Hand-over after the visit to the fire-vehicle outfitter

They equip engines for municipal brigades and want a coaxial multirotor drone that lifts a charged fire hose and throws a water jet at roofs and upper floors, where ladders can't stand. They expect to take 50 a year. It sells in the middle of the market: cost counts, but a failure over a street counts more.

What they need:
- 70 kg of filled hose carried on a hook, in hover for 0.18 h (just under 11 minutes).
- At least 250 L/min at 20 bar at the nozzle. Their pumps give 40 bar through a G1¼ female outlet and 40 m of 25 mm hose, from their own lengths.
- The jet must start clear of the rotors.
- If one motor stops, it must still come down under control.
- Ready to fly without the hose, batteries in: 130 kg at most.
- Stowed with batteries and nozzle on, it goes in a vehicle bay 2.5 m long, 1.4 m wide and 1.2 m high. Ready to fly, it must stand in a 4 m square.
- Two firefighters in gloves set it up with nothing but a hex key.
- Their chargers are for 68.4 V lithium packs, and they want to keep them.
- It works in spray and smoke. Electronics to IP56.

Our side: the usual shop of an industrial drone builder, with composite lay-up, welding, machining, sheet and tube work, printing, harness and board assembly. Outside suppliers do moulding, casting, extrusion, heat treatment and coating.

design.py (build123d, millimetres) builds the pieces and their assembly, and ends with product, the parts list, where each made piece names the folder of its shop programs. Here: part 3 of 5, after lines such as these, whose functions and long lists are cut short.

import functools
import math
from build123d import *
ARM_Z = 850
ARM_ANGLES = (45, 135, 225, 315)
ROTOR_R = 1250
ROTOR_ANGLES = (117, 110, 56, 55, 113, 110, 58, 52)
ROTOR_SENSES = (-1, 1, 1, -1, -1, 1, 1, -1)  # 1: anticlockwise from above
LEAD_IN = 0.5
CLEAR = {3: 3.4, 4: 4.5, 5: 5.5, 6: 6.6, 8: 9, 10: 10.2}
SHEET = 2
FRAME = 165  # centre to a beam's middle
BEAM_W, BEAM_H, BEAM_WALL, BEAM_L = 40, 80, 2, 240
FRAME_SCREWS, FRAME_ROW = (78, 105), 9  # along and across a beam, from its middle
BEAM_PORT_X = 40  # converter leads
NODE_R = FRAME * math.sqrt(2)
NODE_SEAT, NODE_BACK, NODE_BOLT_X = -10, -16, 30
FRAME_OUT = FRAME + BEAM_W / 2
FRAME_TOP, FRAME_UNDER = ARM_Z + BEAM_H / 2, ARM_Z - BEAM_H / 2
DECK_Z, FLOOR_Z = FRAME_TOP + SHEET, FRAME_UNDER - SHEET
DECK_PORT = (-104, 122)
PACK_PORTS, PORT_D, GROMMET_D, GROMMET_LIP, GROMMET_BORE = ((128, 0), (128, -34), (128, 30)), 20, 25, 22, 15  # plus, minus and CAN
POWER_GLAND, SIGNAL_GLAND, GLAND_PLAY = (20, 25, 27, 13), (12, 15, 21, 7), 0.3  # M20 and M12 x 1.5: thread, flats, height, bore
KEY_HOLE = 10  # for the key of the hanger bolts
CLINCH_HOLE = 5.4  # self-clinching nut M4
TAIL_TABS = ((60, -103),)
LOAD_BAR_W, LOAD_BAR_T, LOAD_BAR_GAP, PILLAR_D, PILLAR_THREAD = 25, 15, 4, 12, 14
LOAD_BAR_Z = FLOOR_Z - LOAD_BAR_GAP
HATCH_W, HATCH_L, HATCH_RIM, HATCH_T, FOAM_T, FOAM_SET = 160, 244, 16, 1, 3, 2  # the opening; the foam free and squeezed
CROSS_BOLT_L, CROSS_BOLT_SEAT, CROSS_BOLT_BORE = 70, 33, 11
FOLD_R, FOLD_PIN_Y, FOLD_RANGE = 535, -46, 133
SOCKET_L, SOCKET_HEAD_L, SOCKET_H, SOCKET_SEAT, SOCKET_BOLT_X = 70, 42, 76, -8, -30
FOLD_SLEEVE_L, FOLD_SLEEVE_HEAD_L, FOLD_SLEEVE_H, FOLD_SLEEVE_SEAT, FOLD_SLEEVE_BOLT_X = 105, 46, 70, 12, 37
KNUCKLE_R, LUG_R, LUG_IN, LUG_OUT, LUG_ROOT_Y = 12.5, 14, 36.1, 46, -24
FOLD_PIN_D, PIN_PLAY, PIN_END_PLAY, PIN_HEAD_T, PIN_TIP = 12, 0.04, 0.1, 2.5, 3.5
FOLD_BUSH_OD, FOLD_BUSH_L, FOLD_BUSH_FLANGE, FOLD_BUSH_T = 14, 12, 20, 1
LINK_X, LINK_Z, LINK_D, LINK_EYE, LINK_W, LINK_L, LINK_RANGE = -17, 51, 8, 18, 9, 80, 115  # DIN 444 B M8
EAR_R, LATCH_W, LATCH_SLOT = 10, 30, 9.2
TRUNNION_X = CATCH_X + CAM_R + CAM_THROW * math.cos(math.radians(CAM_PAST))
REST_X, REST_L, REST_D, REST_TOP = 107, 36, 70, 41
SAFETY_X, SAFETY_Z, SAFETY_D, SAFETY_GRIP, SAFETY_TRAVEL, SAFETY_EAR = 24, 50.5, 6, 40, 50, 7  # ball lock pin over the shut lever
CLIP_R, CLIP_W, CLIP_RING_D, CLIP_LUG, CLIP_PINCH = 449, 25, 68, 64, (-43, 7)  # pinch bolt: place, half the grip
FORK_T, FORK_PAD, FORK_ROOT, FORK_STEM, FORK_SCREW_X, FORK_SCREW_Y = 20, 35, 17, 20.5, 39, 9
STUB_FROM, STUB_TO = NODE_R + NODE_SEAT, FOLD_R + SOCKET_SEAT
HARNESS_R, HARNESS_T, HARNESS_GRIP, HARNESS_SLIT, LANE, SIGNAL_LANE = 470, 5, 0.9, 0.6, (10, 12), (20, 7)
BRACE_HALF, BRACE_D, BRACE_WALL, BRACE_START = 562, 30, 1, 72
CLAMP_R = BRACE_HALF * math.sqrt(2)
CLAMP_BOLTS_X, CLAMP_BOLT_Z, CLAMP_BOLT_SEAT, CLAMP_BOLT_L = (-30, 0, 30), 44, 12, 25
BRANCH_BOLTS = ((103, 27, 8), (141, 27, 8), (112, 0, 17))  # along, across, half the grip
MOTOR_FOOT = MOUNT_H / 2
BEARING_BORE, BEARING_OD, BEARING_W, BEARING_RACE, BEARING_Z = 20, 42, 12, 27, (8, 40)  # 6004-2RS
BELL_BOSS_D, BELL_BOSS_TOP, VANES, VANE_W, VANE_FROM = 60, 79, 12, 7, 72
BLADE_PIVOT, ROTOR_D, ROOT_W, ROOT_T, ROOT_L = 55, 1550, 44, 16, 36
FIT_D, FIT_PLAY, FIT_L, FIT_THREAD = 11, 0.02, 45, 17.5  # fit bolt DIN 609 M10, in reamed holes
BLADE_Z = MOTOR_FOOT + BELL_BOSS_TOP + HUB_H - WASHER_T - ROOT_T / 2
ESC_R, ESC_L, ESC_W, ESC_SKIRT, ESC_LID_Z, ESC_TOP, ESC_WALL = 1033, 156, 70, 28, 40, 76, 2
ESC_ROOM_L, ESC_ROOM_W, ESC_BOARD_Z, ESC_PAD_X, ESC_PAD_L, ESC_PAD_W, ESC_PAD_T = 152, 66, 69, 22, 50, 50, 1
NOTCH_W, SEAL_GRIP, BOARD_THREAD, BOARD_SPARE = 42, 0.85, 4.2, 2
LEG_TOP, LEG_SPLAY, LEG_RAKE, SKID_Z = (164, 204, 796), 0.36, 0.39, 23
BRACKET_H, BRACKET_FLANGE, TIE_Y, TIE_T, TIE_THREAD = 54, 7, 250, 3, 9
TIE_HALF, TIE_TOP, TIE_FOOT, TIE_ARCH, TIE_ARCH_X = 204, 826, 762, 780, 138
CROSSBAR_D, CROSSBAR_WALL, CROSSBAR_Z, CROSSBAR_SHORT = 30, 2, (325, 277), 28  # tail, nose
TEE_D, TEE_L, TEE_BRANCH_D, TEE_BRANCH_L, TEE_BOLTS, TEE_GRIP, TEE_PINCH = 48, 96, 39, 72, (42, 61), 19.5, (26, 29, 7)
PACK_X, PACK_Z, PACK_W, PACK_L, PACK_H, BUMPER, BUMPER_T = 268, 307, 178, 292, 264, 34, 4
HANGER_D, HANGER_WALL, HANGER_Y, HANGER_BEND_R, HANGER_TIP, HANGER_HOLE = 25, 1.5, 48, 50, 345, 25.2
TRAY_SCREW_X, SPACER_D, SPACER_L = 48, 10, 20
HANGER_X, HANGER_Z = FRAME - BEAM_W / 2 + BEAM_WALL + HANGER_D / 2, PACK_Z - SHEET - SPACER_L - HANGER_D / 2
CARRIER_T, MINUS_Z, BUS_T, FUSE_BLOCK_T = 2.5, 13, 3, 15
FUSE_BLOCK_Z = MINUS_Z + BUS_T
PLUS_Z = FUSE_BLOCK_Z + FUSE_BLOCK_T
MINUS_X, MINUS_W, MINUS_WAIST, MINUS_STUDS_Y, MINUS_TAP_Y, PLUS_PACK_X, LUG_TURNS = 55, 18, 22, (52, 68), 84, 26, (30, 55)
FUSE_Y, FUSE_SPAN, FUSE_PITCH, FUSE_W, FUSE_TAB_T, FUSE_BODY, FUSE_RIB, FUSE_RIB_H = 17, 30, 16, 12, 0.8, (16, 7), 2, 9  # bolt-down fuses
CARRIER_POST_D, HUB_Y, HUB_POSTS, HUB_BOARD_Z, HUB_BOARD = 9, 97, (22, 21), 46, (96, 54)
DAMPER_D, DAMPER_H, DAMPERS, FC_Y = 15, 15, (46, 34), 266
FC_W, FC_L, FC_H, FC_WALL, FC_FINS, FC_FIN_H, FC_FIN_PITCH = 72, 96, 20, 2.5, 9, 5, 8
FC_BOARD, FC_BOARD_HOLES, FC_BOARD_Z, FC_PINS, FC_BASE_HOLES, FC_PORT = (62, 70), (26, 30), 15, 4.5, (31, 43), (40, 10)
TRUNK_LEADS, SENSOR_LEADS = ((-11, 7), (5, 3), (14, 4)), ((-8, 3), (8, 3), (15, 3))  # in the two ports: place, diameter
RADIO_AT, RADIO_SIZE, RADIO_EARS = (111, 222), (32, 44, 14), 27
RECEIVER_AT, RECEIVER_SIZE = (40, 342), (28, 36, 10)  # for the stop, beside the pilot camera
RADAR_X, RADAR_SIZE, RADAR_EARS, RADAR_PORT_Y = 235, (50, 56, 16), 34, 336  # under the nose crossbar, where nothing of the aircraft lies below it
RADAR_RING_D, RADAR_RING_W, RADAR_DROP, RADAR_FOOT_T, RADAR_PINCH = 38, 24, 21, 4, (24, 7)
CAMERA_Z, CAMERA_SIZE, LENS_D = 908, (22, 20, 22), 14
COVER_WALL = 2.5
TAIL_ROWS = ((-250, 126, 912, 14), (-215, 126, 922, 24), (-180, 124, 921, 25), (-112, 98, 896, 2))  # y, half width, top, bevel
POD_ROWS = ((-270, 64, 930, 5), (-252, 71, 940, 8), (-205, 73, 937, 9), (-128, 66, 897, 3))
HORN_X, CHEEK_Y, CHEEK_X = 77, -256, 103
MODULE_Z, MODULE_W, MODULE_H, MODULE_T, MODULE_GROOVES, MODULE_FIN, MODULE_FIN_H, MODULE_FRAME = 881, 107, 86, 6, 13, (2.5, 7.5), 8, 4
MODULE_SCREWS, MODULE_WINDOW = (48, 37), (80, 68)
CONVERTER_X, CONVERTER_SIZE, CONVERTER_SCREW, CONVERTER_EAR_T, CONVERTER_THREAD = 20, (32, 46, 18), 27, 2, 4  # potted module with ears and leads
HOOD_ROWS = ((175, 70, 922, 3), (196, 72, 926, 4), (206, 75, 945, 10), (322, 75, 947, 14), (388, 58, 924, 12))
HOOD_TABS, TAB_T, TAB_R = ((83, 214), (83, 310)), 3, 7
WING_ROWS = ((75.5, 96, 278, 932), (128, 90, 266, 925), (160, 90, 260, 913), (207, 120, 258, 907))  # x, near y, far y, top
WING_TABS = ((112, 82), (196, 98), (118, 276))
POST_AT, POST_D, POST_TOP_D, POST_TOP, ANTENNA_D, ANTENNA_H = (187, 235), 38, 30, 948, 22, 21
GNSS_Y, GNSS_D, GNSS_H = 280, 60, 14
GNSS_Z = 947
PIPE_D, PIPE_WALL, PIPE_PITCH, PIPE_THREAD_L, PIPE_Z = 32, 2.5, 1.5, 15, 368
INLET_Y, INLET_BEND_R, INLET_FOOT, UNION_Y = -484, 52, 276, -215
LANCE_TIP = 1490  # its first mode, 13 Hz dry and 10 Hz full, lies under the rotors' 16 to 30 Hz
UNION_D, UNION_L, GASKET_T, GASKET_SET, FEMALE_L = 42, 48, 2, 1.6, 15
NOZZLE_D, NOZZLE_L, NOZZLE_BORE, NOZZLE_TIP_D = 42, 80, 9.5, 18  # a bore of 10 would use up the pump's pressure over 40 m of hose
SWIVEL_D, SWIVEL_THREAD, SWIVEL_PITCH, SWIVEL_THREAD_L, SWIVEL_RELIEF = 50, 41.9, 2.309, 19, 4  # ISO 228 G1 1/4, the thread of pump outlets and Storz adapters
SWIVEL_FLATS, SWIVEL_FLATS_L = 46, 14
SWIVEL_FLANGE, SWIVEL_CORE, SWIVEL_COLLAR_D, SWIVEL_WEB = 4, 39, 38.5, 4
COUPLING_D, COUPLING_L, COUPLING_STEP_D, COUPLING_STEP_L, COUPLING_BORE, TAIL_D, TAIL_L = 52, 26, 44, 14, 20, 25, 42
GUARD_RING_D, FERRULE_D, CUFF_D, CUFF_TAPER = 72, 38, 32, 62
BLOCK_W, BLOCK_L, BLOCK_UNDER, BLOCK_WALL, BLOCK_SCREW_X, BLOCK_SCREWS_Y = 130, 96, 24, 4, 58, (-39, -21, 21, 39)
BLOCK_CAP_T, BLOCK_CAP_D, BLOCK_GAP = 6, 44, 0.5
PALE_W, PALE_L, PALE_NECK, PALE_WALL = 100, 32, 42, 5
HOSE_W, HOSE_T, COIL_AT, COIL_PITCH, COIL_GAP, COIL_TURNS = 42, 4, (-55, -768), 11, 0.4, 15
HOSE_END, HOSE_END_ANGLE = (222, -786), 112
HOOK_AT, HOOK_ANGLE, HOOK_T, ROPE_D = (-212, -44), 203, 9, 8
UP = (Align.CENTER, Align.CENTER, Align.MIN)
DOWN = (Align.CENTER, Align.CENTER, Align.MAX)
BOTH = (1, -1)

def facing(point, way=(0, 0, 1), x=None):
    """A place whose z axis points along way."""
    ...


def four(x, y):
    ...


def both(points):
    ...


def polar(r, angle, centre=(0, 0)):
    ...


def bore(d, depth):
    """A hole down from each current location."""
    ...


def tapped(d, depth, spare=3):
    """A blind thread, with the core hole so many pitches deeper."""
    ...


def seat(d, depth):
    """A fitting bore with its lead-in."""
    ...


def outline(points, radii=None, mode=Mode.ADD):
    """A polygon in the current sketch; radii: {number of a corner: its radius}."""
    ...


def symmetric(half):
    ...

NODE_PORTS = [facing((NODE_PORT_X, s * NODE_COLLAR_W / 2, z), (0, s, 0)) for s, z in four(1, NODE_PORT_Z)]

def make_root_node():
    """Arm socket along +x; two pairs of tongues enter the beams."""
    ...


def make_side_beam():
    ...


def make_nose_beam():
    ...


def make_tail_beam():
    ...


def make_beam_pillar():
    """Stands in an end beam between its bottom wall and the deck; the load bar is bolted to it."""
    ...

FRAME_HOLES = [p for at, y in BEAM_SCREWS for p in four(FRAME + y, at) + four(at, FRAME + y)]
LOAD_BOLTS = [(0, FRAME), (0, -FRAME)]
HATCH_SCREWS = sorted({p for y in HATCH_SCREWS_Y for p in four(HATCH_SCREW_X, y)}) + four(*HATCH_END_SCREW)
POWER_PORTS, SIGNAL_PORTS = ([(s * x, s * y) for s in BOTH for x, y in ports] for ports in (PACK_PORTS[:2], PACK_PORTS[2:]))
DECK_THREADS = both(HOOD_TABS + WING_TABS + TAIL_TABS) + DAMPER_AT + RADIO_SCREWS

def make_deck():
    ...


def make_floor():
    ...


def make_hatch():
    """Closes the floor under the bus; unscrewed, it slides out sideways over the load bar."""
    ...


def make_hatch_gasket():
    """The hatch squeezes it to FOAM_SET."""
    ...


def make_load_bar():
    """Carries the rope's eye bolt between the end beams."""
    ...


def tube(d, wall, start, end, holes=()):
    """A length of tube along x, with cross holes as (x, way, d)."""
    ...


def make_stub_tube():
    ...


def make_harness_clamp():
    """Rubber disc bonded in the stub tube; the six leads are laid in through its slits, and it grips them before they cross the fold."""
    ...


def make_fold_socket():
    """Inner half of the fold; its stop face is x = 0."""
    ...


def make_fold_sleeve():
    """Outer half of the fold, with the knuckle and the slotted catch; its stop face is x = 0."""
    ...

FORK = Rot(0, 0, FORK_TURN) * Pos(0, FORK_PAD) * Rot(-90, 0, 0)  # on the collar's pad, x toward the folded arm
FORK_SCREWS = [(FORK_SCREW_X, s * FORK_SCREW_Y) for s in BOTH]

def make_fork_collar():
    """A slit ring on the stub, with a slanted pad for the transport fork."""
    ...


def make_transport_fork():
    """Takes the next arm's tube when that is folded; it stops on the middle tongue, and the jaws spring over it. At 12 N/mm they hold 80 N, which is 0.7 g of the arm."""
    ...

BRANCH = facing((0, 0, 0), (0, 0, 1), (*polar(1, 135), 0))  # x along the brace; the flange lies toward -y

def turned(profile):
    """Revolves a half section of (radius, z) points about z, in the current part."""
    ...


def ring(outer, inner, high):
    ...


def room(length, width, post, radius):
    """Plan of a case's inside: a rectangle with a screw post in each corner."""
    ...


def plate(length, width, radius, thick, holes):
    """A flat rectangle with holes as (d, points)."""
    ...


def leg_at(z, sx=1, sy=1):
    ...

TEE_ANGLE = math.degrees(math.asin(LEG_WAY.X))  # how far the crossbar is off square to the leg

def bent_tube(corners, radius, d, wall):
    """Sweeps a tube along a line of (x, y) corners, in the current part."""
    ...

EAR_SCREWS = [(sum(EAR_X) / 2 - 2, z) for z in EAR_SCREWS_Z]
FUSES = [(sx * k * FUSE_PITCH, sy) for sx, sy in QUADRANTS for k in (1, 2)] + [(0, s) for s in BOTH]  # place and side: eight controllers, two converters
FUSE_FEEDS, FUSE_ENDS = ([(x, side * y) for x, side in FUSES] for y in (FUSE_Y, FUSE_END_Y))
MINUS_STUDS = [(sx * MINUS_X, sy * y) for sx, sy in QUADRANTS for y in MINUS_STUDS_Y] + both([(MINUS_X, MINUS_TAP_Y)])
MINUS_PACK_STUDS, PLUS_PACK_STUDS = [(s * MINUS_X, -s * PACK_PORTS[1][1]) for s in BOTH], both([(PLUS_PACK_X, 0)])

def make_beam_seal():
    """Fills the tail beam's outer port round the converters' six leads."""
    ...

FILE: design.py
def make_flight_case():
    """Finned lid of the flight controller; the board hangs under its roof."""
    with BuildPart() as case:
        with BuildSketch():
            RectangleRounded(FC_W, FC_L, 4)
        extrude(amount=FC_H + FC_FIN_H)
        with Locations((0, 0, FC_H + 2)), GridLocations(FC_FIN_PITCH, 1, FC_FINS - 1, 1):
            Box(FC_FIN_PITCH - 2.5, FC_L, FC_FIN_H, align=UP, mode=Mode.SUBTRACT)
        extrude(room(FC_W - 2 * FC_WALL, FC_L - 2 * FC_WALL, FC_BASE_HOLES, 3.2), amount=FC_BOARD_Z, mode=Mode.SUBTRACT)
        with BuildSketch(Plane.XY.offset(FC_BOARD_Z)):
            RectangleRounded(2 * FC_BOARD_HOLES[0] - 9, FC_L - 2 * FC_WALL, 3.2)
        extrude(amount=FC_PINS, mode=Mode.SUBTRACT)
        Box(FC_PORT[0], FC_L, FC_PORT[1], align=UP, mode=Mode.SUBTRACT)
        with Locations(*[facing((x, y, 0), (0, 0, -1)) for x, y in four(*FC_BASE_HOLES)]):
            tapped(3, 6)
        with Locations(*[facing((x, y, FC_BOARD_Z), (0, 0, -1)) for x, y in four(*FC_BOARD_HOLES)]):
            tapped(3, BOARD_THREAD)
    return case.part


def make_damper():
    with BuildPart() as damper:
        Cylinder(DAMPER_D / 2, DAMPER_H, align=UP)
        Cylinder(2, 10, align=DOWN)
        with Locations((0, 0, DAMPER_H)):
            bore(4, 5)
    return damper.part


def eared_box(size, ears, screw=4, thick=TAB_T):
    """A bought module with two mounting ears, so far from its middle along y; it stands on z = 0."""
    with BuildPart() as box:
        Box(*size, align=UP)
        fillet(box.edges().filter_by(Axis.Z), 3)
        with BuildSketch():
            SlotCenterPoint((0, 0), (0, ears), 2 * screw + 3)
            with Locations((0, ears), (0, -ears)):
                Circle(CLEAR[screw] / 2, mode=Mode.SUBTRACT)
        extrude(amount=thick)
    return box.part


def make_radio():
    return eared_box(RADIO_SIZE, RADIO_EARS)


def make_stop_receiver():
    """Bonded on the deck under the hood; it opens both packs' switches without the flight controller."""
    with BuildPart() as receiver:
        Box(*RECEIVER_SIZE, align=UP)
        fillet(receiver.edges().filter_by(Axis.Z), 3)
    return receiver.part


def make_ground_radar():
    return eared_box(RADAR_SIZE, RADAR_EARS)


RADAR_SCREWS = [(0, s * RADAR_EARS) for s in BOTH]


def make_radar_bracket():
    """A slit ring, pinched on the crossbar (along x); the radar hangs under its foot."""
    high, grip = RADAR_PINCH
    with BuildPart() as bracket:
        with BuildSketch(Plane.YZ):
            Circle(RADAR_RING_D / 2)
            Rectangle(2 * grip, high + 5, align=(Align.CENTER, Align.MIN))
            outline(symmetric([(RADAR_EARS + 7, -RADAR_DROP), (RADAR_EARS + 7, RADAR_FOOT_T - RADAR_DROP), (RADAR_EARS - 8, RADAR_FOOT_T - RADAR_DROP), (RADAR_RING_D / 2 - 1, -4)]))
        extrude(amount=RADAR_RING_W / 2, both=True)
        with Locations(*[facing((s * RADAR_RING_W / 2, 0, 0), (s, 0, 0)) for s in BOTH]):
            seat(CROSSBAR_D, RADAR_RING_W / 2)
        Box(RADAR_RING_W, 2, 2 * high, align=UP, mode=Mode.SUBTRACT)
        with Locations(facing((0, 0, high), (0, 1, 0))):
            Cylinder(CLEAR[4] / 2, 2 * grip, mode=Mode.SUBTRACT)
        with Locations(*[(x, y, RADAR_FOOT_T - RADAR_DROP) for x, y in RADAR_SCREWS]):
            bore(CLEAR[4], RADAR_FOOT_T)
    return bracket.part


def make_pilot_camera():
    """The lens points along +y from the front face at y = 0."""
    with BuildPart() as camera:
        Box(*CAMERA_SIZE, align=(Align.CENTER, Align.MAX, Align.CENTER))
        Cylinder(LENS_D / 2, 8, rotation=(-90, 0, 0), align=UP)
    return camera.part


def make_converter():
    return eared_box(CONVERTER_SIZE, CONVERTER_SCREW, 3, CONVERTER_EAR_T)


def make_antenna():
    with BuildPart() as antenna:
        Cylinder(ANTENNA_D / 2, ANTENNA_H, align=UP)
        fillet(antenna.edges().sort_by(Axis.Z)[-1], 2.5)
        Cylinder(4, 10, align=DOWN)
    return antenna.part


def make_satellite_antenna():
    with BuildPart() as cap:
        Cylinder(GNSS_D / 2, GNSS_H, align=UP)
        fillet(cap.edges().sort_by(Axis.Z)[-1], 6)
    return cap.part


# ---------------------------------------------------------------- covers
def facets(rows, foot, wall=0.0, ends=(1, 1)):
    """A faceted body along y through rows of (y, half width, top, bevel), or with wall the room in it."""
    sections = []
    for k, (y, half, top, bevel) in enumerate(rows):
        y += wall * ((k == 0) * ends[0] - (k == len(rows) - 1) * ends[1])
        half, top = half - wall, top - 1.15 * wall
        corners = symmetric([(half, foot), (half, top - bevel), (half - bevel, top)])
        sections.append(Wire.make_polygon([(x, y, z - DECK_Z) for x, z in corners]))
    return Solid.make_loft(sections, ruled=True)


MODULE_Y = POD_ROWS[0][0]


def make_tail_cover():
    """Hangs between the tail tie's ears and lies on the deck; z = 0 is the deck."""
    foot = TIE_TOP + 0.5
    cheeks = [(CHEEK_Y, CHEEK_X - 3, 912, 8), (TAIL_ROWS[0][0] + 6, CHEEK_X, 918, 10)]
    with BuildPart() as cover:
        for rows in (TAIL_ROWS, cheeks, POD_ROWS):
            add(facets(rows, foot))
        with BuildSketch(*[Plane.YZ.offset(x - 5) for x in (HORN_X, -HORN_X)]):
            outline([(-246, 12), (-108, 0), (-108, 10), (-128, 24), (-205, 39), (-246, 32)])
        extrude(amount=10)
        screw_tabs(both(TAIL_TABS), [(0, -8)] * 2)
        add(facets(TAIL_ROWS, foot + COVER_WALL, COVER_WALL), mode=Mode.SUBTRACT)
        add(facets(POD_ROWS, foot + COVER_WALL + 0.5, COVER_WALL), mode=Mode.SUBTRACT)
        ears = [facing((x, -TIE_Y, z - DECK_Z), (0, -1, 0)) for x, z in both(EAR_SCREWS)]
        with Locations(*ears):
            Cylinder(6, 10, align=DOWN)
            bore(5, 8)
        with Locations((0, -FRAME_OUT - 0.5, 0)):
            Box(2 * FRAME, FRAME, 2 * BEAM_H, align=(Align.CENTER, Align.MIN, Align.MAX), mode=Mode.SUBTRACT)
        with Locations(facing((0, MODULE_Y, MODULE_Z - DECK_Z), (0, -1, 0), (1, 0, 0))):
            Box(*MODULE_WINDOW, 2 * COVER_WALL, align=DOWN, mode=Mode.SUBTRACT)
            with Locations(*four(*MODULE_SCREWS)):
                Cylinder(4.5, 8, align=DOWN)
                bore(4, 6.5)
    return cover.part


CONVERTER_SCREWS = four(CONVERTER_X, CONVERTER_SCREW)


def make_ribbed_module():
    """Heat sink of the two converters; its back is z = 0."""
    with BuildPart() as sink:
        Box(MODULE_W, MODULE_H, MODULE_T + MODULE_FIN_H, align=UP)
        with BuildSketch(Plane.XY.offset(MODULE_T)):  # the fins stand in a frame, with a screw in each corner
            fin, pitch = MODULE_FIN
            with GridLocations(pitch, 1, MODULE_GROOVES - 2, 1):
                SlotOverall(MODULE_H - 2 * MODULE_FRAME, pitch - fin, rotation=90)
            with Locations(*both([(pitch * (MODULE_GROOVES - 1) / 2, 0)])):
                SlotOverall(2 * MODULE_SCREWS[1] - 12, pitch - fin, rotation=90)
            with Locations(*four(*MODULE_SCREWS)):
                Circle(3.5)
        extrude(amount=MODULE_FIN_H, mode=Mode.SUBTRACT)
        with Locations(*[(x, y, MODULE_T) for x, y in four(*MODULE_SCREWS)]):
            bore(CLEAR[3], MODULE_T)
        with Locations(*[facing((x, y, 0), (0, 0, -1)) for x, y in CONVERTER_SCREWS]):
            tapped(3, CONVERTER_THREAD)
    return sink.part


def screw_tabs(points, toward):
    """Lugs on the deck, each reaching from its screw into the cover's wall."""
    for (x, y), (dx, dy) in zip(points, toward):
        with BuildSketch() as tab:
            with Locations((x + dx / 2, y + dy / 2)):
                SlotCenterToCenter(math.hypot(dx, dy), 2 * TAB_R, rotation=math.degrees(math.atan2(dy, dx)))
        extrude(tab.sketch, amount=TAB_T)
        with Locations((x, y, TAB_T)):
            bore(CLEAR[4], TAB_T)


HOOD_GATE_Y, GNSS_GATE = (188, 244), (-24, 914)


def make_hood():
    """Covers the flight controller."""
    with BuildPart() as hood:
        add(facets(HOOD_ROWS, DECK_Z))
        with Locations((0, GNSS_Y, GNSS_Z - DECK_Z)):
            Cylinder(GNSS_D / 2 - 2, 2, align=DOWN)
        screw_tabs(both(HOOD_TABS), both([(-6, 0)] * len(HOOD_TABS)))
        add(facets(HOOD_ROWS, DECK_Z - 1, COVER_WALL), mode=Mode.SUBTRACT)
        with Locations(*[(0, y, 0) for y in HOOD_GATE_Y]):  # leads pass to the wings
            Box(2 * FRAME, 18, 20, align=UP, mode=Mode.SUBTRACT)
        with Locations(facing((GNSS_GATE[0], HOOD_ROWS[0][0], GNSS_GATE[1] - DECK_Z), (0, -1, 0))):
            bore(6, 2 * COVER_WALL)
        with Locations(facing((0, HOOD_ROWS[-1][0], CAMERA_Z - DECK_Z), (0, 1, 0))):
            bore(LENS_D + 0.4, 2 * COVER_WALL)
    return hood.part


def wing_body(wall):
    sections = []
    for k, (x, close, far, top) in enumerate(WING_ROWS):
        x -= wall * (k in (0, len(WING_ROWS) - 1))
        close, far, top, low = close + wall, far - wall, top - DECK_Z - 1.1 * wall, -bool(wall)
        sections.append(Wire.make_polygon([(x, y, z) for y, z in ((close, low), (far, low), (far, top - 6), (far - 8, top), (close + 74, top), (close + 4, 0.55 * top), (close, 0.4 * top))]))
    return Solid.make_loft(sections, ruled=True)


@functools.cache
def make_wing_right():
    """Side cover with the antenna post; it is open toward the hood."""
    with BuildPart() as wing:
        add(wing_body(0))
        with Locations(POST_AT):
            Cone(POST_D / 2, POST_TOP_D / 2, POST_TOP - DECK_Z, align=UP)
        screw_tabs(WING_TABS, [(0, 8), (-3, 14), (0, -8)])
        with Locations((130, 150, 16)):
            Box(7, 62, 16, align=UP)
        add(wing_body(COVER_WALL), mode=Mode.SUBTRACT)
        with Locations(POST_AT):
            Cone(POST_D / 2 - COVER_WALL, POST_TOP_D / 2 - COVER_WALL, POST_TOP - DECK_Z - TAB_T, align=UP, mode=Mode.SUBTRACT)
            Cylinder(4.2, POST_TOP, align=UP, mode=Mode.SUBTRACT)
        with Locations((FRAME + FRAME_ROW, FRAME_SCREWS[1], 0)):  # over a frame screw
            Cylinder(6, 3.5, align=UP, mode=Mode.SUBTRACT)
    return wing.part


def make_wing_left():
    return mirror(make_wing_right(), Plane.YZ)


# ---------------------------------------------------------------- water path; the pipes' threads are M32 x 1.5
PIPE_BORE = PIPE_D - 2 * PIPE_WALL
INLET_CORNERS = [(0, INLET_FOOT - PIPE_Z), (0, 0), (UNION_Y - UNION_L / 2 + FEMALE_L - GASKET_SET - INLET_Y, 0)]
LANCE_FROM = UNION_Y + UNION_L / 2 - FEMALE_L + GASKET_SET
SWIVEL_COLLAR_L = FEMALE_L + SWIVEL_WEB + GASKET_SET
SWIVEL_L = SWIVEL_FLANGE + SWIVEL_COLLAR_L + SWIVEL_THREAD_L - 1
COUPLING_Z = INLET_FOOT - GASKET_SET + FEMALE_L - SWIVEL_COLLAR_L  # the end of its thread
COUPLING_NECK = SWIVEL_THREAD_L


def make_inlet_bend():
    with BuildPart() as bend:
        bent_tube(INLET_CORNERS, INLET_BEND_R, PIPE_D, PIPE_WALL)
    return bend.part


def make_lance():
    return tube(PIPE_D, PIPE_WALL, 0, LANCE_TIP - LANCE_FROM)


def female_end(z, way, d=PIPE_D, length=FEMALE_L, relief=3):
    """A threaded mouth with its relief."""
    with Locations(facing((0, 0, z), (0, 0, way))):
        bore(d, length)
        with Locations((0, 0, relief - length)):
            bore(d + 0.5, relief)


def make_pipe_union():
    with BuildPart() as union:
        Cylinder(UNION_D / 2, UNION_L)
        chamfer(union.edges().filter_by(GeomType.CIRCLE), 1.5)
        Cylinder(PIPE_BORE / 2 - 0.5, UNION_L, mode=Mode.SUBTRACT)
        for s in BOTH:
            female_end(s * UNION_L / 2, s)
    return union.part


def make_swivel_collar():
    """Screwed on the inlet bend from z = 0 down; the hose coupling stops on its rim and squeezes the gasket in its recess."""
    with BuildPart() as collar:
        Cylinder(SWIVEL_COLLAR_D / 2, SWIVEL_COLLAR_L, align=DOWN)
        chamfer(collar.edges().filter_by(GeomType.CIRCLE), LEAD_IN)
        bore(PIPE_BORE - 1, SWIVEL_COLLAR_L)
        female_end(0, 1)
        with Locations(facing((0, 0, -SWIVEL_COLLAR_L), (0, 0, -1))):
            bore(PIPE_D, GASKET_SET)
    return collar.part


def make_swivel_nut():
    """Captive behind the collar, so that the hose is coupled without turning it. It is knurled, with two flats for a spanner; its mouth is z = 0."""
    with BuildPart() as swivel:
        Cylinder(SWIVEL_D / 2, SWIVEL_L, align=UP)
        chamfer(swivel.edges().filter_by(GeomType.CIRCLE), 1.5)
        Cylinder(PIPE_D / 2 + 0.3, SWIVEL_L, align=UP, mode=Mode.SUBTRACT)
        Cylinder(SWIVEL_CORE / 2, SWIVEL_L - SWIVEL_FLANGE, align=UP, mode=Mode.SUBTRACT)
        female_end(0, -1, SWIVEL_THREAD, SWIVEL_THREAD_L, SWIVEL_RELIEF)
        with Locations(*[(s * (SWIVEL_FLATS + SWIVEL_D) / 2, 0, SWIVEL_L) for s in BOTH]):
            Box(SWIVEL_D, SWIVEL_D, SWIVEL_FLATS_L, align=DOWN, mode=Mode.SUBTRACT)
    return swivel.part


NOZZLE_OUTSIDE = [(NOZZLE_D / 2, 0), (NOZZLE_D / 2, 26), (NOZZLE_TIP_D / 2, NOZZLE_L - 8), (NOZZLE_TIP_D / 2, NOZZLE_L)]
NOZZLE_INSIDE = [(PIPE_BORE / 2 - 0.5, FEMALE_L), (7, FEMALE_L + 25), (7, FEMALE_L + 30), (NOZZLE_BORE / 2, FEMALE_L + 31.35), (NOZZLE_BORE / 2, NOZZLE_L)]


def make_nozzle():
    with BuildPart() as nozzle:
        turned([*NOZZLE_OUTSIDE, *reversed(NOZZLE_INSIDE), (NOZZLE_INSIDE[0][0], 0)])
        female_end(0, -1)
    return nozzle.part


def make_pipe_gasket():
    """The pipe's end squeezes it to GASKET_SET."""
    return ring(PIPE_D - 0.4, PIPE_BORE - 1, GASKET_T)

COUPLING_STEP = COUPLING_NECK + COUPLING_L
COUPLING_TAIL = COUPLING_STEP + COUPLING_STEP_L
COUPLING_GROOVES = [(COUPLING_NECK - SWIVEL_RELIEF, SWIVEL_RELIEF, SWIVEL_THREAD - 3.4), (COUPLING_NECK + 6, 4, COUPLING_D - 6), (COUPLING_NECK + 16, 4, COUPLING_D - 6),
                    *((COUPLING_TAIL + z, 4, TAIL_D - 1.6) for z in (8, 19, 30))]  # from, width, diameter


def make_hose_coupling():
    """Male thread at z = 0, grooved hose tail toward +z."""
    with BuildPart() as coupling:
        for d, start, end in ((SWIVEL_THREAD, 0, COUPLING_NECK), (COUPLING_D, COUPLING_NECK, COUPLING_STEP), (COUPLING_STEP_D, COUPLING_STEP, COUPLING_TAIL), (TAIL_D, COUPLING_TAIL, COUPLING_TAIL + TAIL_L)):
            with Locations((0, 0, start)):
                Cylinder(d / 2, end - start, align=UP)
        rims = coupling.edges().filter_by(GeomType.CIRCLE).sort_by(Axis.Z)
        chamfer([rims[0], rims[-1]], 1)
        for start, width, d in COUPLING_GROOVES:
            with BuildSketch(Plane.XY.offset(start)):
                Circle(COUPLING_D)
                Circle(d / 2, mode=Mode.SUBTRACT)
            extrude(amount=width, mode=Mode.SUBTRACT)
        Cylinder(COUPLING_BORE / 2, COUPLING_TAIL + TAIL_L, align=UP, mode=Mode.SUBTRACT)
    return coupling.part


def make_coupling_guard():
    inside = COUPLING_STEP_D / 2 + 0.2
    with BuildPart() as guard:
        turned([(inside, LEAD_IN), (inside + LEAD_IN, 0), (GUARD_RING_D / 2, 0), (GUARD_RING_D / 2, 6), (COUPLING_D / 2 + 2, 12), (COUPLING_D / 2, 22), (inside, 22)])
    return guard.part


def make_ferrule():
    """As crimped on the hose, from a ring that slips over it."""
    return ring(FERRULE_D, CUFF_D, TAIL_L)


def make_hose_cuff():
    """The hose's end in its red sleeve: round on the tail, then flat."""
    with BuildPart() as cuff:
        Cylinder(CUFF_D / 2, TAIL_L + 2, align=UP)
        with BuildSketch(Plane.XY.offset(TAIL_L + 2)):
            Circle(CUFF_D / 2)
        with BuildSketch(Plane.XY.offset(TAIL_L + CUFF_TAPER)):
            Ellipse(HOSE_W / 2, HOSE_T)
        loft()
        Cylinder(TAIL_D / 2, TAIL_L + 1, align=UP, mode=Mode.SUBTRACT)
    return cuff.part


CUFF_END = COUPLING_TAIL + TAIL_L + CUFF_TAPER
HOSE_LOOSE = ((121, -768), (75, -920), (-45, -998), (-182, -942), (-246, -790), (-203, -615), (-60, -552), (95, -610), (178, -800), (127, -975), (-38, -1047), (-197, -975),
              (-266, -790), (-220, -588), (-110, -516), (-40, -490), (-16, -440), (8, -408), (38, -392))
HOSE_LOOP = ((-60, -552), (20, -556), (90, -548), (190, -500), (272, -468), (345, -505), (356, -580), (305, -626), (225, -630), (170, -606))


def band(points):
    """Plan of a length of flat hose that stands on edge."""
    line = Edge.make_spline([Vector(*p) for p in points])
    steps = [k / (4 * len(points)) for k in range(4 * len(points) + 1)]
    sides = [[line @ t + (line % t).cross(Vector(0, 0, s * HOSE_T / 2)) for t in steps] for s in BOTH]
    arcs = [Edge.make_three_point_arc(*side[k:k + 3]) for side in sides for k in range(0, len(steps) - 1, 2)]
    return Face(Wire([*arcs, *(Edge.make_line(sides[0][k], sides[1][k]) for k in (0, -1))]))


def make_hose():
    cuff = Vector(0, INLET_Y, COUPLING_Z - CUFF_END)
    free = polar(CUFF_END, HOSE_END_ANGLE, HOSE_END)
    with BuildPart() as hose:
        with BuildSketch():
            for k in range(2 * COIL_TURNS + 1):
                radius, upper = COIL_PITCH * (1 + k / 2), k % 2 == 0
                with BuildSketch(mode=Mode.PRIVATE) as half_turn:
                    Circle(radius + (COIL_PITCH - COIL_GAP) / 2)
                    Circle(radius - (COIL_PITCH - COIL_GAP) / 2, mode=Mode.SUBTRACT)
                    Rectangle(2 * (radius + COIL_PITCH), radius + COIL_PITCH, align=(Align.CENTER, Align.MIN if upper else Align.MAX), mode=Mode.INTERSECT)
                with Locations((COIL_AT[0] + (0 if upper else -COIL_PITCH / 2), COIL_AT[1])):
                    add(half_turn.sketch)
        extrude(amount=HOSE_W)
        for points in (((121, -750), *HOSE_LOOSE), (*HOSE_LOOP, (free[0] - 3, free[1] + 9), (free[0] + 0.1, free[1] - 0.3))):
            extrude(band(points), amount=HOSE_W - 0.5, dir=(0, 0, 1))
        for origin, way in ((cuff + Vector(0, 0, 0.02), (0, 0, -1)), ((4, INLET_Y + 22, cuff.Z - 30), (0, 1, -0.8)), ((12, -404, 26), (0, 1, -1))):
            with BuildSketch(Plane(origin, (1, 0, 0), way)):
                Rectangle(HOSE_W, HOSE_T)
        loft()
    return hose.part


BLOCK_Y, BLOCK_RISE = leg_at(CROSSBAR_Z[0], sy=-1).Y, PIPE_Z - CROSSBAR_Z[0]
BLOCK_SCREWS = [(s * BLOCK_SCREW_X, y) for s in BOTH for y in BLOCK_SCREWS_Y]
BLOCK_FEET = four(BLOCK_SCREW_X, BLOCK_SCREWS_Y[-1])
BLOCK_SET_SCREWS = both([(BLOCK_SCREW_X, 0)])


def make_lance_block():
    """An open frame on the tail crossbar (along x); the pipe lies in its end walls."""
    with BuildPart() as block:
        with BuildSketch(Plane.XY.offset(-BLOCK_UNDER)):
            RectangleRounded(BLOCK_W, BLOCK_L, 3)
            RectangleRounded(2 * BLOCK_SCREW_X - 10, BLOCK_L - 4 * BLOCK_WALL, 9, mode=Mode.SUBTRACT)
        extrude(amount=BLOCK_UNDER + BLOCK_RISE - BLOCK_GAP)
        with BuildSketch(Plane.XZ.offset(BLOCK_L / 2 - BLOCK_WALL)):
            with Locations(*both([(39, 7)])):
                RectangleRounded(34, 50, 6)
        extrude(amount=BLOCK_WALL, mode=Mode.SUBTRACT)
        Cylinder(CROSSBAR_D / 2 + 0.05, BLOCK_W, rotation=(0, 90, 0), mode=Mode.SUBTRACT)
        with Locations((0, 0, BLOCK_RISE)):
            Cylinder(PIPE_D / 2, BLOCK_L, rotation=(90, 0, 0), mode=Mode.SUBTRACT)
        with Locations(*[(x, y, BLOCK_RISE - BLOCK_GAP) for x, y in BLOCK_SCREWS]):
            tapped(5, 10)
        with Locations(*[facing((x, y, -BLOCK_UNDER), (0, 0, -1)) for x, y in BLOCK_FEET]):
            tapped(4, 8)
        with Locations(*[facing((x, y, -BLOCK_UNDER), (0, 0, -1)) for x, y in BLOCK_SET_SCREWS]):
            bore(6, BLOCK_UNDER)
    return block.part


def make_block_plate():
    return plate(BLOCK_W, BLOCK_L, 3, SHEET, [(CLEAR[4], BLOCK_FEET), (CLEAR[6], BLOCK_SET_SCREWS)])


def make_lance_cap():
    """The pipe's axis is y; the screws draw the cap down across a gap."""
    with BuildPart() as cap:
        with BuildSketch(Plane.XZ) as section:
            Circle(BLOCK_CAP_D / 2)
            Rectangle(BLOCK_W, 2 * BLOCK_CAP_T)
            fillet(section.vertices().filter_by(lambda v: abs(v.X) < BLOCK_CAP_D and v.Y > 1), 9)
            Rectangle(BLOCK_W, BLOCK_CAP_D, align=(Align.CENTER, Align.MAX), mode=Mode.SUBTRACT)
            Circle(PIPE_D / 2, mode=Mode.SUBTRACT)
        extrude(amount=BLOCK_L / 2, both=True)
        with Locations(*[(x, y, BLOCK_CAP_T) for x, y in BLOCK_SCREWS]):
            bore(CLEAR[5], BLOCK_CAP_T)
    return cap.part


PALE_RISE = PIPE_Z - CROSSBAR_Z[1]
PALE_BOLTS = [facing((x, 0, -CROSSBAR_D / 2 - 7), (0, 1, 0)) for x in (-32, 32)] + [facing((0, 0, PALE_RISE + PIPE_D / 2 + 9), (1, 0, 0))]
PALE_GRIP = 7


def make_pipe_clip():
    """Stands on the nose crossbar (along x) and holds the lance; both eyes are slit and pinched."""
    eye = CROSSBAR_D / 2 + PALE_WALL
    with BuildPart() as clip:
        Box(PALE_W, 2 * eye, 2 * eye)
        fillet(clip.edges().filter_by(Axis.X), 9)
        with BuildSketch(Plane.XZ):
            Rectangle(PALE_NECK, PALE_RISE, align=(Align.CENTER, Align.MIN))
            with Locations((0, PALE_RISE)):
                Circle(PALE_NECK / 2)
                Rectangle(2 * PALE_GRIP, PIPE_D / 2 + 15, align=(Align.CENTER, Align.MIN))
            with Locations((0, PALE_RISE / 2)):
                RectangleRounded(PALE_NECK - 14, PALE_RISE - 52, 5, mode=Mode.SUBTRACT)
        extrude(amount=PALE_L / 2, both=True)
        Box(PALE_W, 2 * PALE_GRIP, eye + 9, align=DOWN)
        with Locations(*[facing((s * PALE_W / 2, 0, 0), (s, 0, 0)) for s in BOTH]):
            seat(CROSSBAR_D, PALE_W / 2)
        Box(PALE_W, 2, 2 * eye, align=DOWN, mode=Mode.SUBTRACT)
        with Locations((0, 0, PALE_RISE)):
            with Locations(*[facing((0, s * PALE_L / 2, 0), (0, s, 0)) for s in BOTH]):
                seat(PIPE_D, PALE_L / 2)
            Box(2, PALE_L, PIPE_D, align=UP, mode=Mode.SUBTRACT)
        with Locations(*PALE_BOLTS):
            Cylinder(CLEAR[4] / 2, 2 * PALE_GRIP, mode=Mode.SUBTRACT)
            with Locations((0, 0, PALE_GRIP + 10), (0, 0, -PALE_GRIP - 10)):
                Cylinder(5, 20, mode=Mode.SUBTRACT)
    return clip.part


def make_snap_hook():
    """Scaffold hook with its gate shut; the rope's eye is the origin."""
    with BuildPart() as hook:
        with BuildSketch():
            outline([(0, -14), (70, -22), (175, -48), (205, 20), (165, 70), (108, 70), (52, 20), (0, 14)], {2: 42, 3: 50, 4: 36, 5: 14})
            Circle(21)
            outline([(78, -8), (168, -33), (190, 18), (158, 57), (114, 57), (76, 24)], {0: 6, 1: 30, 2: 38, 3: 26, 4: 8, 5: 6}, Mode.SUBTRACT)
            Circle(11, mode=Mode.SUBTRACT)
        extrude(amount=HOOK_T)
        with BuildSketch():
            outline([(34, -20), (104, -28), (106, -18), (72, -6), (70, 22), (118, 58), (106, 72), (34, 18)], {0: 4, 7: 4})
        extrude(amount=HOOK_T + 4)
    return hook.part


# ---------------------------------------------------------------- standard parts
SOCKET_HEADS = {3: (5.5, 2.5), 4: (7, 3), 5: (8.5, 4), 6: (10, 5), 8: (13, 6)}  # ISO 4762: head, key
BUTTON_HEADS = {3: (5.7, 1.65, 2), 4: (7.6, 2.2, 2.5), 5: (9.5, 2.75, 3), 6: (10.5, 3.3, 4), 8: (14, 4.4, 5)}  # ISO 7380: head, height, key
LOCK_NUTS = {4: (7, 3.2, 5), 5: (8, 4.7, 6.2), 6: (10, 5.2, 7), 8: (13, 6.8, 9.2), 10: (16, 8.4, 11.4)}  # ISO 10511: flats, hexagon, height


def key_socket(flats, top, depth):
    with BuildSketch(Plane.XY.offset(top)) as hexagon:
        RegularPolygon(flats / 2, 6, major_radius=False)
    extrude(hexagon.sketch, amount=-depth, mode=Mode.SUBTRACT)


def make_socket_screw(d, length):
    head, key = SOCKET_HEADS[d]
    with BuildPart() as screw:
        Cylinder(head / 2, d, align=UP)
        Cylinder(d / 2, length, align=DOWN)
        key_socket(key, d, 0.55 * d)
    return screw.part


def make_button_screw(d, length):
    head, high, key = BUTTON_HEADS[d]
    with BuildPart() as screw:
        turned([(0, -length), (d / 2, -length), (d / 2, 0), (head / 2, 0), (head / 2, 0.15 * high), (0.43 * head, 0.5 * high), (0.65 * key, high), (0, high)])
        key_socket(key, high, 0.6 * high)
    return screw.part


def make_tapping_screw():
    with BuildPart() as screw:
        turned([(0, -9.5), (0.3, -9.5), (1.45, -7.2), (1.45, 0), (2.75, 0), (2.75, 1.4), (1.8, 2.4), (0, 2.4)])
    return screw.part


def make_set_screw(d, length):
    with BuildPart() as screw:
        Cylinder(d / 2, length, align=DOWN)
        key_socket(d / 2, 0, d / 2)
    return screw.part


def make_fit_bolt():
    """DIN 609 M10: the ground shank lies in both jaws."""
    with BuildPart() as bolt:
        with BuildSketch():
            RegularPolygon(LOCK_NUTS[10][0] / 2, 6, major_radius=False)
        extrude(amount=6.4)
        Cylinder((FIT_D - FIT_PLAY) / 2, FIT_L - FIT_THREAD, align=DOWN)
        Cylinder(5, FIT_L, align=DOWN)
    return bolt.part


def nut(d, flats, hexagon, high):
    with BuildPart() as body:
        with BuildSketch():
            RegularPolygon(flats / 2, 6, major_radius=False)
        extrude(amount=hexagon)
        Cylinder(0.45 * flats, high, align=UP)
        Cylinder(d / 2, high, align=UP, mode=Mode.SUBTRACT)
    return body.part


def make_lock_nut(d):
    return nut(d, *LOCK_NUTS[d])


def make_link_nut():
    """Its small hexagon lets a socket in between the cheeks of the open lever."""
    with BuildPart() as body:
        Cylinder(6.4, 1.8, align=UP)
        add(nut(LINK_D, 10, 6, 8))
        Cylinder(LINK_D / 2, 8, align=UP, mode=Mode.SUBTRACT)
    return body.part


def make_antenna_nut():
    return nut(8, 13, 4, 4)


def make_insert(d, length):
    with BuildPart() as insert:
        Cylinder((d + 1) / 2, length, align=DOWN)
        bore(d, length)
    return insert.part


def make_clinch_nut():
    with BuildPart() as clinch:
        Cylinder(3.95, 2, align=UP)
        Cylinder(CLINCH_HOLE / 2, 0.9, align=DOWN)
        Cylinder(2, 6, mode=Mode.SUBTRACT)
    return clinch.part


def make_latch_link():
    """Swing bolt DIN 444 B; the eye's axis is y."""
    with BuildPart() as link:
        Cylinder(LINK_EYE / 2, LINK_W, rotation=(90, 0, 0))
        Cylinder(LINK_D / 2, LINK_L, rotation=(0, 90, 0), align=UP)
        Cylinder(LINK_D / 2 + 0.02, LINK_W, rotation=(90, 0, 0), mode=Mode.SUBTRACT)
    return link.part


def make_fold_bush():
    with BuildPart() as bush:
        Cylinder(FOLD_BUSH_FLANGE / 2, FOLD_BUSH_T, align=UP)
        Cylinder(FOLD_BUSH_OD / 2, FOLD_BUSH_L - FOLD_BUSH_T, align=DOWN)
        Cylinder(FOLD_PIN_D / 2, 3 * FOLD_BUSH_L, mode=Mode.SUBTRACT)
    return bush.part


def make_circlip(groove, thick, width, gap):
    """DIN 471, as sprung into its groove."""
    with BuildPart() as clip:
        with BuildSketch():
            with Locations((0, 0.2 * width)):
                Circle(groove / 2 + 0.8 * width)
            with Locations(*both([(gap, -groove / 2 - 0.45 * width)])):
                Circle(0.9 * width)
            Circle(groove / 2, mode=Mode.SUBTRACT)
            Rectangle(gap, groove, align=(Align.CENTER, Align.MAX), mode=Mode.SUBTRACT)
        extrude(amount=thick)
    return clip.part


def make_bearing_outer():
    return ring(BEARING_OD, BEARING_RACE + 0.2, BEARING_W)


def make_bearing_inner():
    return ring(BEARING_RACE, BEARING_BORE, BEARING_W)


def make_ring_terminal(hole, palm, thick, length, barrel):
    with BuildPart() as lug:
        with BuildSketch():
            SlotCenterPoint((palm / 4, 0), (0, 0), palm)
            Circle(hole / 2, mode=Mode.SUBTRACT)
        extrude(amount=thick)
        with BuildSketch(Plane.YZ.offset(0.75 * palm)):
            with Locations((0, barrel / 2 + 0.1)):
                Circle(barrel / 2)
        extrude(amount=length - 1.25 * palm)
    return lug.part


def make_eye_bolt():
    """DIN 580 M8."""
    with BuildPart() as bolt:
        Cylinder(4, 13, align=DOWN)
        Cylinder(10, 3, align=UP)
        with Locations((0, 0, 3)):
            Cone(9.8, 3, 3, align=UP)
        with Locations(Location((0, 0, 18.5), (90, 0, 0))):
            Torus(14, 4)
    return bolt.part


def make_grommet(inside):
    """Its tapered lip is pushed through the panel."""
    with BuildPart() as grommet:
        turned([(d / 2, z) for d, z in ((inside, 2), (GROMMET_D, 2), (GROMMET_D, 0), (PORT_D, 0), (PORT_D, -SHEET), (GROMMET_LIP, -SHEET), (PORT_D - 1, -SHEET - 2.5), (inside, -SHEET - 2.5))])
    return grommet.part


def make_gland(d, flats, high, inside):
    """Body, seal and dome nut as one; the sealing ring bears on z = 0."""
    with BuildPart() as gland:
        turned([(inside / 2, -8), (d / 2, -8), (d / 2, 0), (flats / 2 - 0.2, 0), (flats / 2 - 0.5, 0.75 * high), (inside / 2 + 1.5, high), (inside / 2, high)])
        with BuildSketch(Plane.XY.offset(1), Plane.XY.offset(0.35 * high)):
            RegularPolygon(flats / 2, 6, major_radius=False)
            Circle(d / 2, mode=Mode.SUBTRACT)
        extrude(amount=0.22 * high)
    return gland.part


def make_hole_plug():
    with BuildPart() as plug:
        turned([(0, 1.5), (KEY_HOLE / 2 + 1, 1.5), (KEY_HOLE / 2 + 1.5, 0), (KEY_HOLE / 2 + 0.02, 0), (KEY_HOLE / 2 + 0.02, -5), (KEY_HOLE / 2 - 1, -6), (KEY_HOLE / 2 - 1, 0), (0, 0)])
    return plug.part


def make_flanged_insert(d, body, length, flange):
    with BuildPart() as insert:
        Cylinder(body / 2, length, align=DOWN)
        Cylinder(flange / 2, 1, align=DOWN)
        bore(d, length)
    return insert.part


# ---------------------------------------------------------------- places
HERE, OVER, ALONG_X = Location(), Rot(180, 0, 0), Rot(0, 90, 0)
HALF_TURNS = (HERE, Rot(0, 0, 180))
PLACES = {}


def at(bases, *steps):
    """Every step from every base, base by base."""
    return [base * step for base in bases for step in steps]


def on(z, points, turn=HERE):
    return [Pos(p[0], p[1], z) * turn for p in points]


def copies(name, piece, places):
    PLACES[name] = places
    return [Compound.cast(piece.wrapped.Moved(place.wrapped)) for place in places]


def bolted(places, grip):
    """Places of the heads and of the nuts of bolts whose grips lie about these places."""
    return at(places, Pos(0, 0, grip)), at(places, OVER * Pos(0, 0, grip))


CENTRE = Pos(0, 0, ARM_Z)
ARMS = [CENTRE * Rot(0, 0, angle) for angle in ARM_ANGLES]
NODES, FOLDS, MOUNTS, CLIPS = (at(ARMS, Pos(r)) for r in (NODE_R, FOLD_R, ROTOR_R, CLIP_R))
HINGES, LINKS, LEVERS = at(FOLDS, Pos(0, FOLD_PIN_Y)), at(FOLDS, Pos(LINK_X, 0, LINK_Z)), at(FOLDS, Pos(TRUNNION_X, 0, LINK_Z))
FOLD_PINS, LINK_PINS = at(HINGES, Pos(0, 0, LUG_OUT)), at(LINKS, facing((0, LATCH_W / 2, 0), (0, 1, 0)))
CROSS_BOLTS = [place for k in range(4) for place in (
    NODES[k] * Pos(NODE_BOLT_X, 0, CROSS_BOLT_SEAT), FOLDS[k] * facing((SOCKET_BOLT_X, CROSS_BOLT_SEAT, 0), (0, 1, 0)),
    FOLDS[k] * facing((FOLD_SLEEVE_BOLT_X, CROSS_BOLT_SEAT, 0), (0, 1, 0)), MOUNTS[k] * Pos(0, 0, CROSS_BOLT_SEAT))]
SAFETY_PINS = at(FOLDS, facing((REST_X + SAFETY_X, SAFETY_GRIP / 2, SAFETY_Z), (0, 1, 0), (1, 0, 0)))
CLIP_BOLTS, CLIP_NUTS = bolted(at(CLIPS, Pos(0, CLIP_PINCH[0])), CLIP_PINCH[1])

BRACES = at(ARMS, Rot(0, 0, -45) * Pos(0, BRACE_HALF))  # each from its arm to the next one anticlockwise
CLAMPS = [ARMS[(k + j) % 4] * Pos(CLAMP_R) * turn for k in range(4) for j, turn in enumerate((HERE, OVER))]
CLAMP_BOLTS = at(CLAMPS, *[facing((x, CLAMP_BOLT_SEAT, CLAMP_BOLT_Z), (0, 1, 0)) for x in CLAMP_BOLTS_X])


def branch_bolts(rows):
    return bolted([clamp * BRANCH * Pos(x, -y) * (OVER if k % 2 else HERE) for k, clamp in enumerate(CLAMPS) for x, y, _ in rows], rows[0][2])


SOCKET_BOLTS, SOCKET_NUTS = branch_bolts(BRANCH_BOLTS[:2])
BRACE_BOLTS, BRACE_NUTS = branch_bolts(BRANCH_BOLTS[2:])

MOTORS = at(MOUNTS, Pos(0, 0, MOTOR_FOOT), OVER * Pos(0, 0, MOTOR_FOOT))  # upper, then lower
ROTORS = [motor * Rot(0, 0, BOTH[d % 2] * (ROTOR_ANGLES[d] - ARM_ANGLES[d // 2])) for d, motor in enumerate(MOTORS)]
HUBS = at(ROTORS, Pos(0, 0, BELL_BOSS_TOP))
BLADES = [MOUNTS[d // 2] * Pos(0, 0, BOTH[d % 2] * BLADE_Z) * Rot(0, 0, ROTOR_ANGLES[d] - ARM_ANGLES[d // 2]) * turn * Pos(BLADE_PIVOT) for d in range(8) for turn in HALF_TURNS]
CONTROLLERS = at(ARMS, Pos(ESC_R), Pos(ESC_R) * OVER)
CONTROLLER_BOARDS = at(CONTROLLERS, Pos(0, 0, ESC_BOARD_Z) * OVER)
INNER_ENDS, OUTER_ENDS = CONTROLLERS, at(CONTROLLERS, HALF_TURNS[1])  # the phase socket stands the other way round

CORNERS = [(sx, sy) for sy in (-1, 1) for sx in BOTH]  # tail first
GEARS = [facing((s * leg_at(SKID_Z).X, 0, SKID_Z), (1, 0, s * LEG_SPLAY), (0, 1, 0)) for s in BOTH]
BRACKETS = [at(HALF_TURNS, Pos(s * FRAME, FRAME, FRAME_UNDER)) for s in BOTH]
TEES = [facing(leg_at(CROSSBAR_Z[sy > 0], sx, sy), (0, -sx, -sx * sy * LEG_RAKE), (sx, 0, 0)) for sx, sy in CORNERS]
CROSSBARS = [facing((0, leg_at(z, sy=sy).Y, z), (0, -1, -sy * LEG_RAKE), (1, 0, 0)) for z, sy in zip(CROSSBAR_Z, (-1, 1))]
TEE_PINCH_BOLTS, TEE_PINCH_NUTS = bolted([tee * Rot(0, 0, TEE_ANGLE) * Pos(TEE_PINCH[1], s * TEE_PINCH[0]) * (HERE if sx > 0 else OVER) for tee, (sx, _) in zip(TEES, CORNERS) for s in BOTH], TEE_PINCH[2])
TEE_CROSS_BOLTS, TEE_CROSS_NUTS = bolted([CROSSBARS[sy > 0] * Pos(sx * (leg_at(CROSSBAR_Z[sy > 0]).X - x)) for sx, sy in CORNERS for x in TEE_BOLTS], TEE_GRIP)
TIES = at(HALF_TURNS, facing((0, -TIE_Y, FRAME_UNDER), (0, -1, 0), (1, 0, 0)))
EARS = at(TIES[:1], *on(0, both([(x, z - FRAME_UNDER) for x, z in EAR_SCREWS])))

HANGERS = at(HALF_TURNS, *[facing((HANGER_X, s * HANGER_Y, HANGER_Z), (0, -1, 0), (1, 0, 0)) for s in BOTH])
HANGER_BOLTS, HANGER_NUTS = bolted(at(HALF_TURNS, *[Pos(HANGER_X - BEAM_WALL / 2, s * HANGER_Y, ARM_Z) * ALONG_X for s in BOTH]), (HANGER_D + BEAM_WALL) / 2)
PACKS = at(HALF_TURNS, Pos(PACK_X, 0, PACK_Z))
TRAY_BOLTS = at(PACKS, *on(0, four(TRAY_SCREW_X, HANGER_Y)))
BUMPERS = at(PACKS, *[Pos(sx * PACK_W / 2, sy * PACK_L / 2, z) * Rot(0, 0, 90 * k) * turn for z, turn in ((0, ALONG_X), (PACK_H, HERE)) for k, (sx, sy) in enumerate(((1, 1), (-1, 1), (-1, -1), (1, -1)))])

BUS = Pos(0, 0, FRAME_TOP) * OVER
FUSE_Z = PLUS_Z + BUS_T


def lugs(z, studs, turn):
    """Each lug points away from the middle, turned so far from the x axis."""
    return [BUS * Pos(x, y, z) * Rot(0, 0, math.degrees(math.atan2(math.copysign(polar(1, turn)[1], y), math.copysign(polar(1, turn)[0], x)))) for x, y in studs]


ARM_LUGS = lugs(FUSE_BLOCK_Z, MINUS_STUDS[:8], LUG_TURNS[0]) + lugs(FUSE_Z + FUSE_TAB_T, FUSE_ENDS[:8], LUG_TURNS[1])  # minus, then plus
TAP_LUGS = lugs(FUSE_BLOCK_Z, MINUS_STUDS[8:], 90) + lugs(FUSE_Z + FUSE_TAB_T, FUSE_ENDS[8:], 90)
PACK_LUGS = lugs(FUSE_BLOCK_Z, MINUS_PACK_STUDS, 0) + lugs(FUSE_Z, PLUS_PACK_STUDS, 0)
FUSE_PLACES = at([BUS], *[Pos(x, side * (FUSE_Y + FUSE_SPAN / 2), FUSE_Z) for x, side in FUSES])
HUB = BUS * Pos(0, HUB_Y, HUB_BOARD_Z)
BEAM_PORTS = [facing((BEAM_PORT_X, s * BEAM_W / 2 - FRAME, ARM_Z), (0, s, 0), (1, 0, 0)) for s in BOTH]  # inner, outer
DECK = Pos(0, 0, DECK_Z)
FLIGHT_BASE = DECK * Pos(0, FC_Y, DAMPER_H)
FLIGHT_BOARD = FLIGHT_BASE * Pos(0, 0, SHEET + FC_BOARD_Z) * OVER
MODULE = facing((0, MODULE_Y, MODULE_Z), (0, -1, 0), (1, 0, 0))

FORWARD = facing((0, 0, PIPE_Z), (0, 1, 0))  # z along the lance
SWIVEL = Pos(0, INLET_Y, COUPLING_Z + SWIVEL_COLLAR_L)
UNION, NOZZLE = FORWARD * Pos(0, 0, UNION_Y), FORWARD * Pos(0, 0, LANCE_TIP + GASKET_SET - FEMALE_L)
GASKETS = [*at([UNION], *at((HERE, OVER), Pos(0, 0, UNION_L / 2 - FEMALE_L))), *at([SWIVEL], Pos(0, 0, -FEMALE_L), Pos(0, 0, -FEMALE_L - SWIVEL_WEB) * OVER), NOZZLE * Pos(0, 0, FEMALE_L) * OVER]
COUPLINGS = [Pos(0, INLET_Y, COUPLING_Z) * OVER, facing((*HOSE_END, COUPLING_D / 2), (*polar(1, HOSE_END_ANGLE), 0), (0, 0, 1))]
BLOCK, BLOCK_CAP = Pos(0, BLOCK_Y, CROSSBAR_Z[0]), Pos(0, BLOCK_Y, PIPE_Z)
PIPE_CLIP = Pos(0, leg_at(CROSSBAR_Z[1]).Y, CROSSBAR_Z[1])
PIPE_CLIP_BOLTS, PIPE_CLIP_NUTS = bolted(at([PIPE_CLIP], *PALE_BOLTS), PALE_GRIP)
RADAR_BRACKET = PIPE_CLIP * Pos(RADAR_X)
RADAR = RADAR_BRACKET * Pos(0, 0, -RADAR_DROP) * OVER
RADAR_BOLTS, RADAR_NUTS = bolted(at([RADAR], *on((TAB_T - RADAR_FOOT_T) / 2, RADAR_SCREWS)), (TAB_T + RADAR_FOOT_T) / 2)
RADAR_PINCH_BOLT, RADAR_PINCH_NUT = bolted([RADAR_BRACKET * facing((0, 0, RADAR_PINCH[0]), (0, 1, 0))], RADAR_PINCH[1])
HOOK = Pos(*HOOK_AT) * Rot(0, 0, HOOK_ANGLE)


def blades(sense):
    return [b for b in range(16) if ROTOR_SENSES[b // 2] == sense]


if __name__ == "__main__":
    assembly = Compound(children=[
        *copies("Root node", make_root_node(), NODES),  # Root node
        *copies("Port screw", make_button_screw(4, 6), at(NODES, *NODE_PORTS)),  # Port screw
        *copies("Side beam", make_side_beam(), at(HALF_TURNS, CENTRE * Pos(FRAME) * Rot(0, 0, 90))),  # Side beam
        *copies("Tail beam", make_tail_beam(), [CENTRE * Pos(0, -FRAME)]),  # Tail beam
        *copies("Nose beam", make_nose_beam(), [CENTRE * Pos(0, FRAME)]),  # Nose beam
        *copies("Deck", make_deck(), [Pos(0, 0, FRAME_TOP)]),  # Deck
        *copies("Floor", make_floor(), [Pos(0, 0, FLOOR_Z)]),  # Floor
        *copies("Frame screw", make_button_screw(5, 12), on(FLOOR_Z, FRAME_HOLES, OVER) + on(DECK_Z, FRAME_HOLES)),  # Frame screw
        *copies("Clinch nut", make_clinch_nut(), on(FRAME_TOP, DECK_THREADS, OVER)),  # Clinch nut
        *copies("Hatch nut", make_clinch_nut(), on(FRAME_UNDER, HATCH_SCREWS)),  # Hatch nut
        *copies("Grommet", make_grommet(GROMMET_BORE), [BEAM_PORTS[0], Pos(0, RADAR_PORT_Y, DECK_Z)]),  # Grommet
        *copies("Beam seal", make_beam_seal(), [BEAM_PORTS[1] * Pos(0, 0, -BEAM_WALL)]),  # Beam seal
        *copies("Deck grommet", make_grommet(TRUNK_LEADS[0][1]), on(DECK_Z, [DECK_PORT])),  # Deck grommet
        *copies("Power gland", make_gland(*POWER_GLAND), on(FLOOR_Z, POWER_PORTS, OVER)),  # Power gland
        *copies("Power gland nut", nut(POWER_GLAND[0], 26, 6, 6), on(FRAME_UNDER, POWER_PORTS)),  # Power gland nut
        *copies("Signal gland", make_gland(*SIGNAL_GLAND), on(FLOOR_Z, SIGNAL_PORTS, OVER)),  # Signal gland
        *copies("Signal gland nut", nut(SIGNAL_GLAND[0], 18, 5, 5), on(FRAME_UNDER, SIGNAL_PORTS)),  # Signal gland nut
        *copies("Hole plug", make_hole_plug(), [facing((x, y, ARM_Z), (x, 0, 0)) for x, y in four(FRAME_OUT, HANGER_Y)]),  # Hole plug
        *copies("Load bar", make_load_bar(), [Pos(0, 0, LOAD_BAR_Z)]),  # Load bar
        *copies("Load bar spacer", ring(PILLAR_D + 4, CLEAR[6], LOAD_BAR_GAP), on(LOAD_BAR_Z, LOAD_BOLTS)),  # Load bar spacer
        *copies("Hatch gasket", make_hatch_gasket(), [Pos(0, 0, FLOOR_Z - FOAM_T)]),  # Hatch gasket
        *copies("Hatch", make_hatch(), [Pos(0, 0, FLOOR_Z - FOAM_SET - HATCH_T)]),  # Hatch
        *copies("Hatch screw", make_button_screw(4, 8), on(FLOOR_Z - FOAM_SET - HATCH_T, HATCH_SCREWS, OVER)),  # Hatch screw
        *copies("Beam pillar", make_beam_pillar(), on(FRAME_UNDER + BEAM_WALL, LOAD_BOLTS)),  # Beam pillar
        *copies("Pillar screw", make_button_screw(6, 14), on(DECK_Z, LOAD_BOLTS)),  # Pillar screw
        *copies("Load bar bolt", make_socket_screw(6, 35), on(LOAD_BAR_Z - LOAD_BAR_T, LOAD_BOLTS, OVER)),  # Load bar bolt
        *copies("Eye bolt", make_eye_bolt(), [Pos(0, 0, LOAD_BAR_Z - LOAD_BAR_T) * OVER]),  # Eye bolt
        *copies("Snap hook", make_snap_hook(), [HOOK]),  # Snap hook

        *copies("Stub tube", make_stub_tube(), at(ARMS, Pos(STUB_FROM))),  # Stub tube
        *copies("Harness clamp", make_harness_clamp(), at(ARMS, facing((HARNESS_R, 0, 0), (1, 0, 0), (0, 1, 0)))),  # Harness clamp
        *copies("Fork collar", make_fork_collar(), CLIPS),  # Fork collar
        *copies("Transport fork", make_transport_fork(), at(CLIPS, FORK)),  # Transport fork
        *copies("Fork screw", make_button_screw(5, 25), at(CLIPS, *at([FORK], *on(FORK_T, FORK_SCREWS)))),  # Fork screw
        *copies("Collar bolt", make_socket_screw(4, 20), CLIP_BOLTS),  # Collar bolt
        *copies("Collar nut", make_lock_nut(4), CLIP_NUTS),  # Collar nut
        *copies("Fold socket", make_fold_socket(), FOLDS),  # Fold socket
        *copies("Fold sleeve", make_fold_sleeve(), FOLDS),  # Fold sleeve
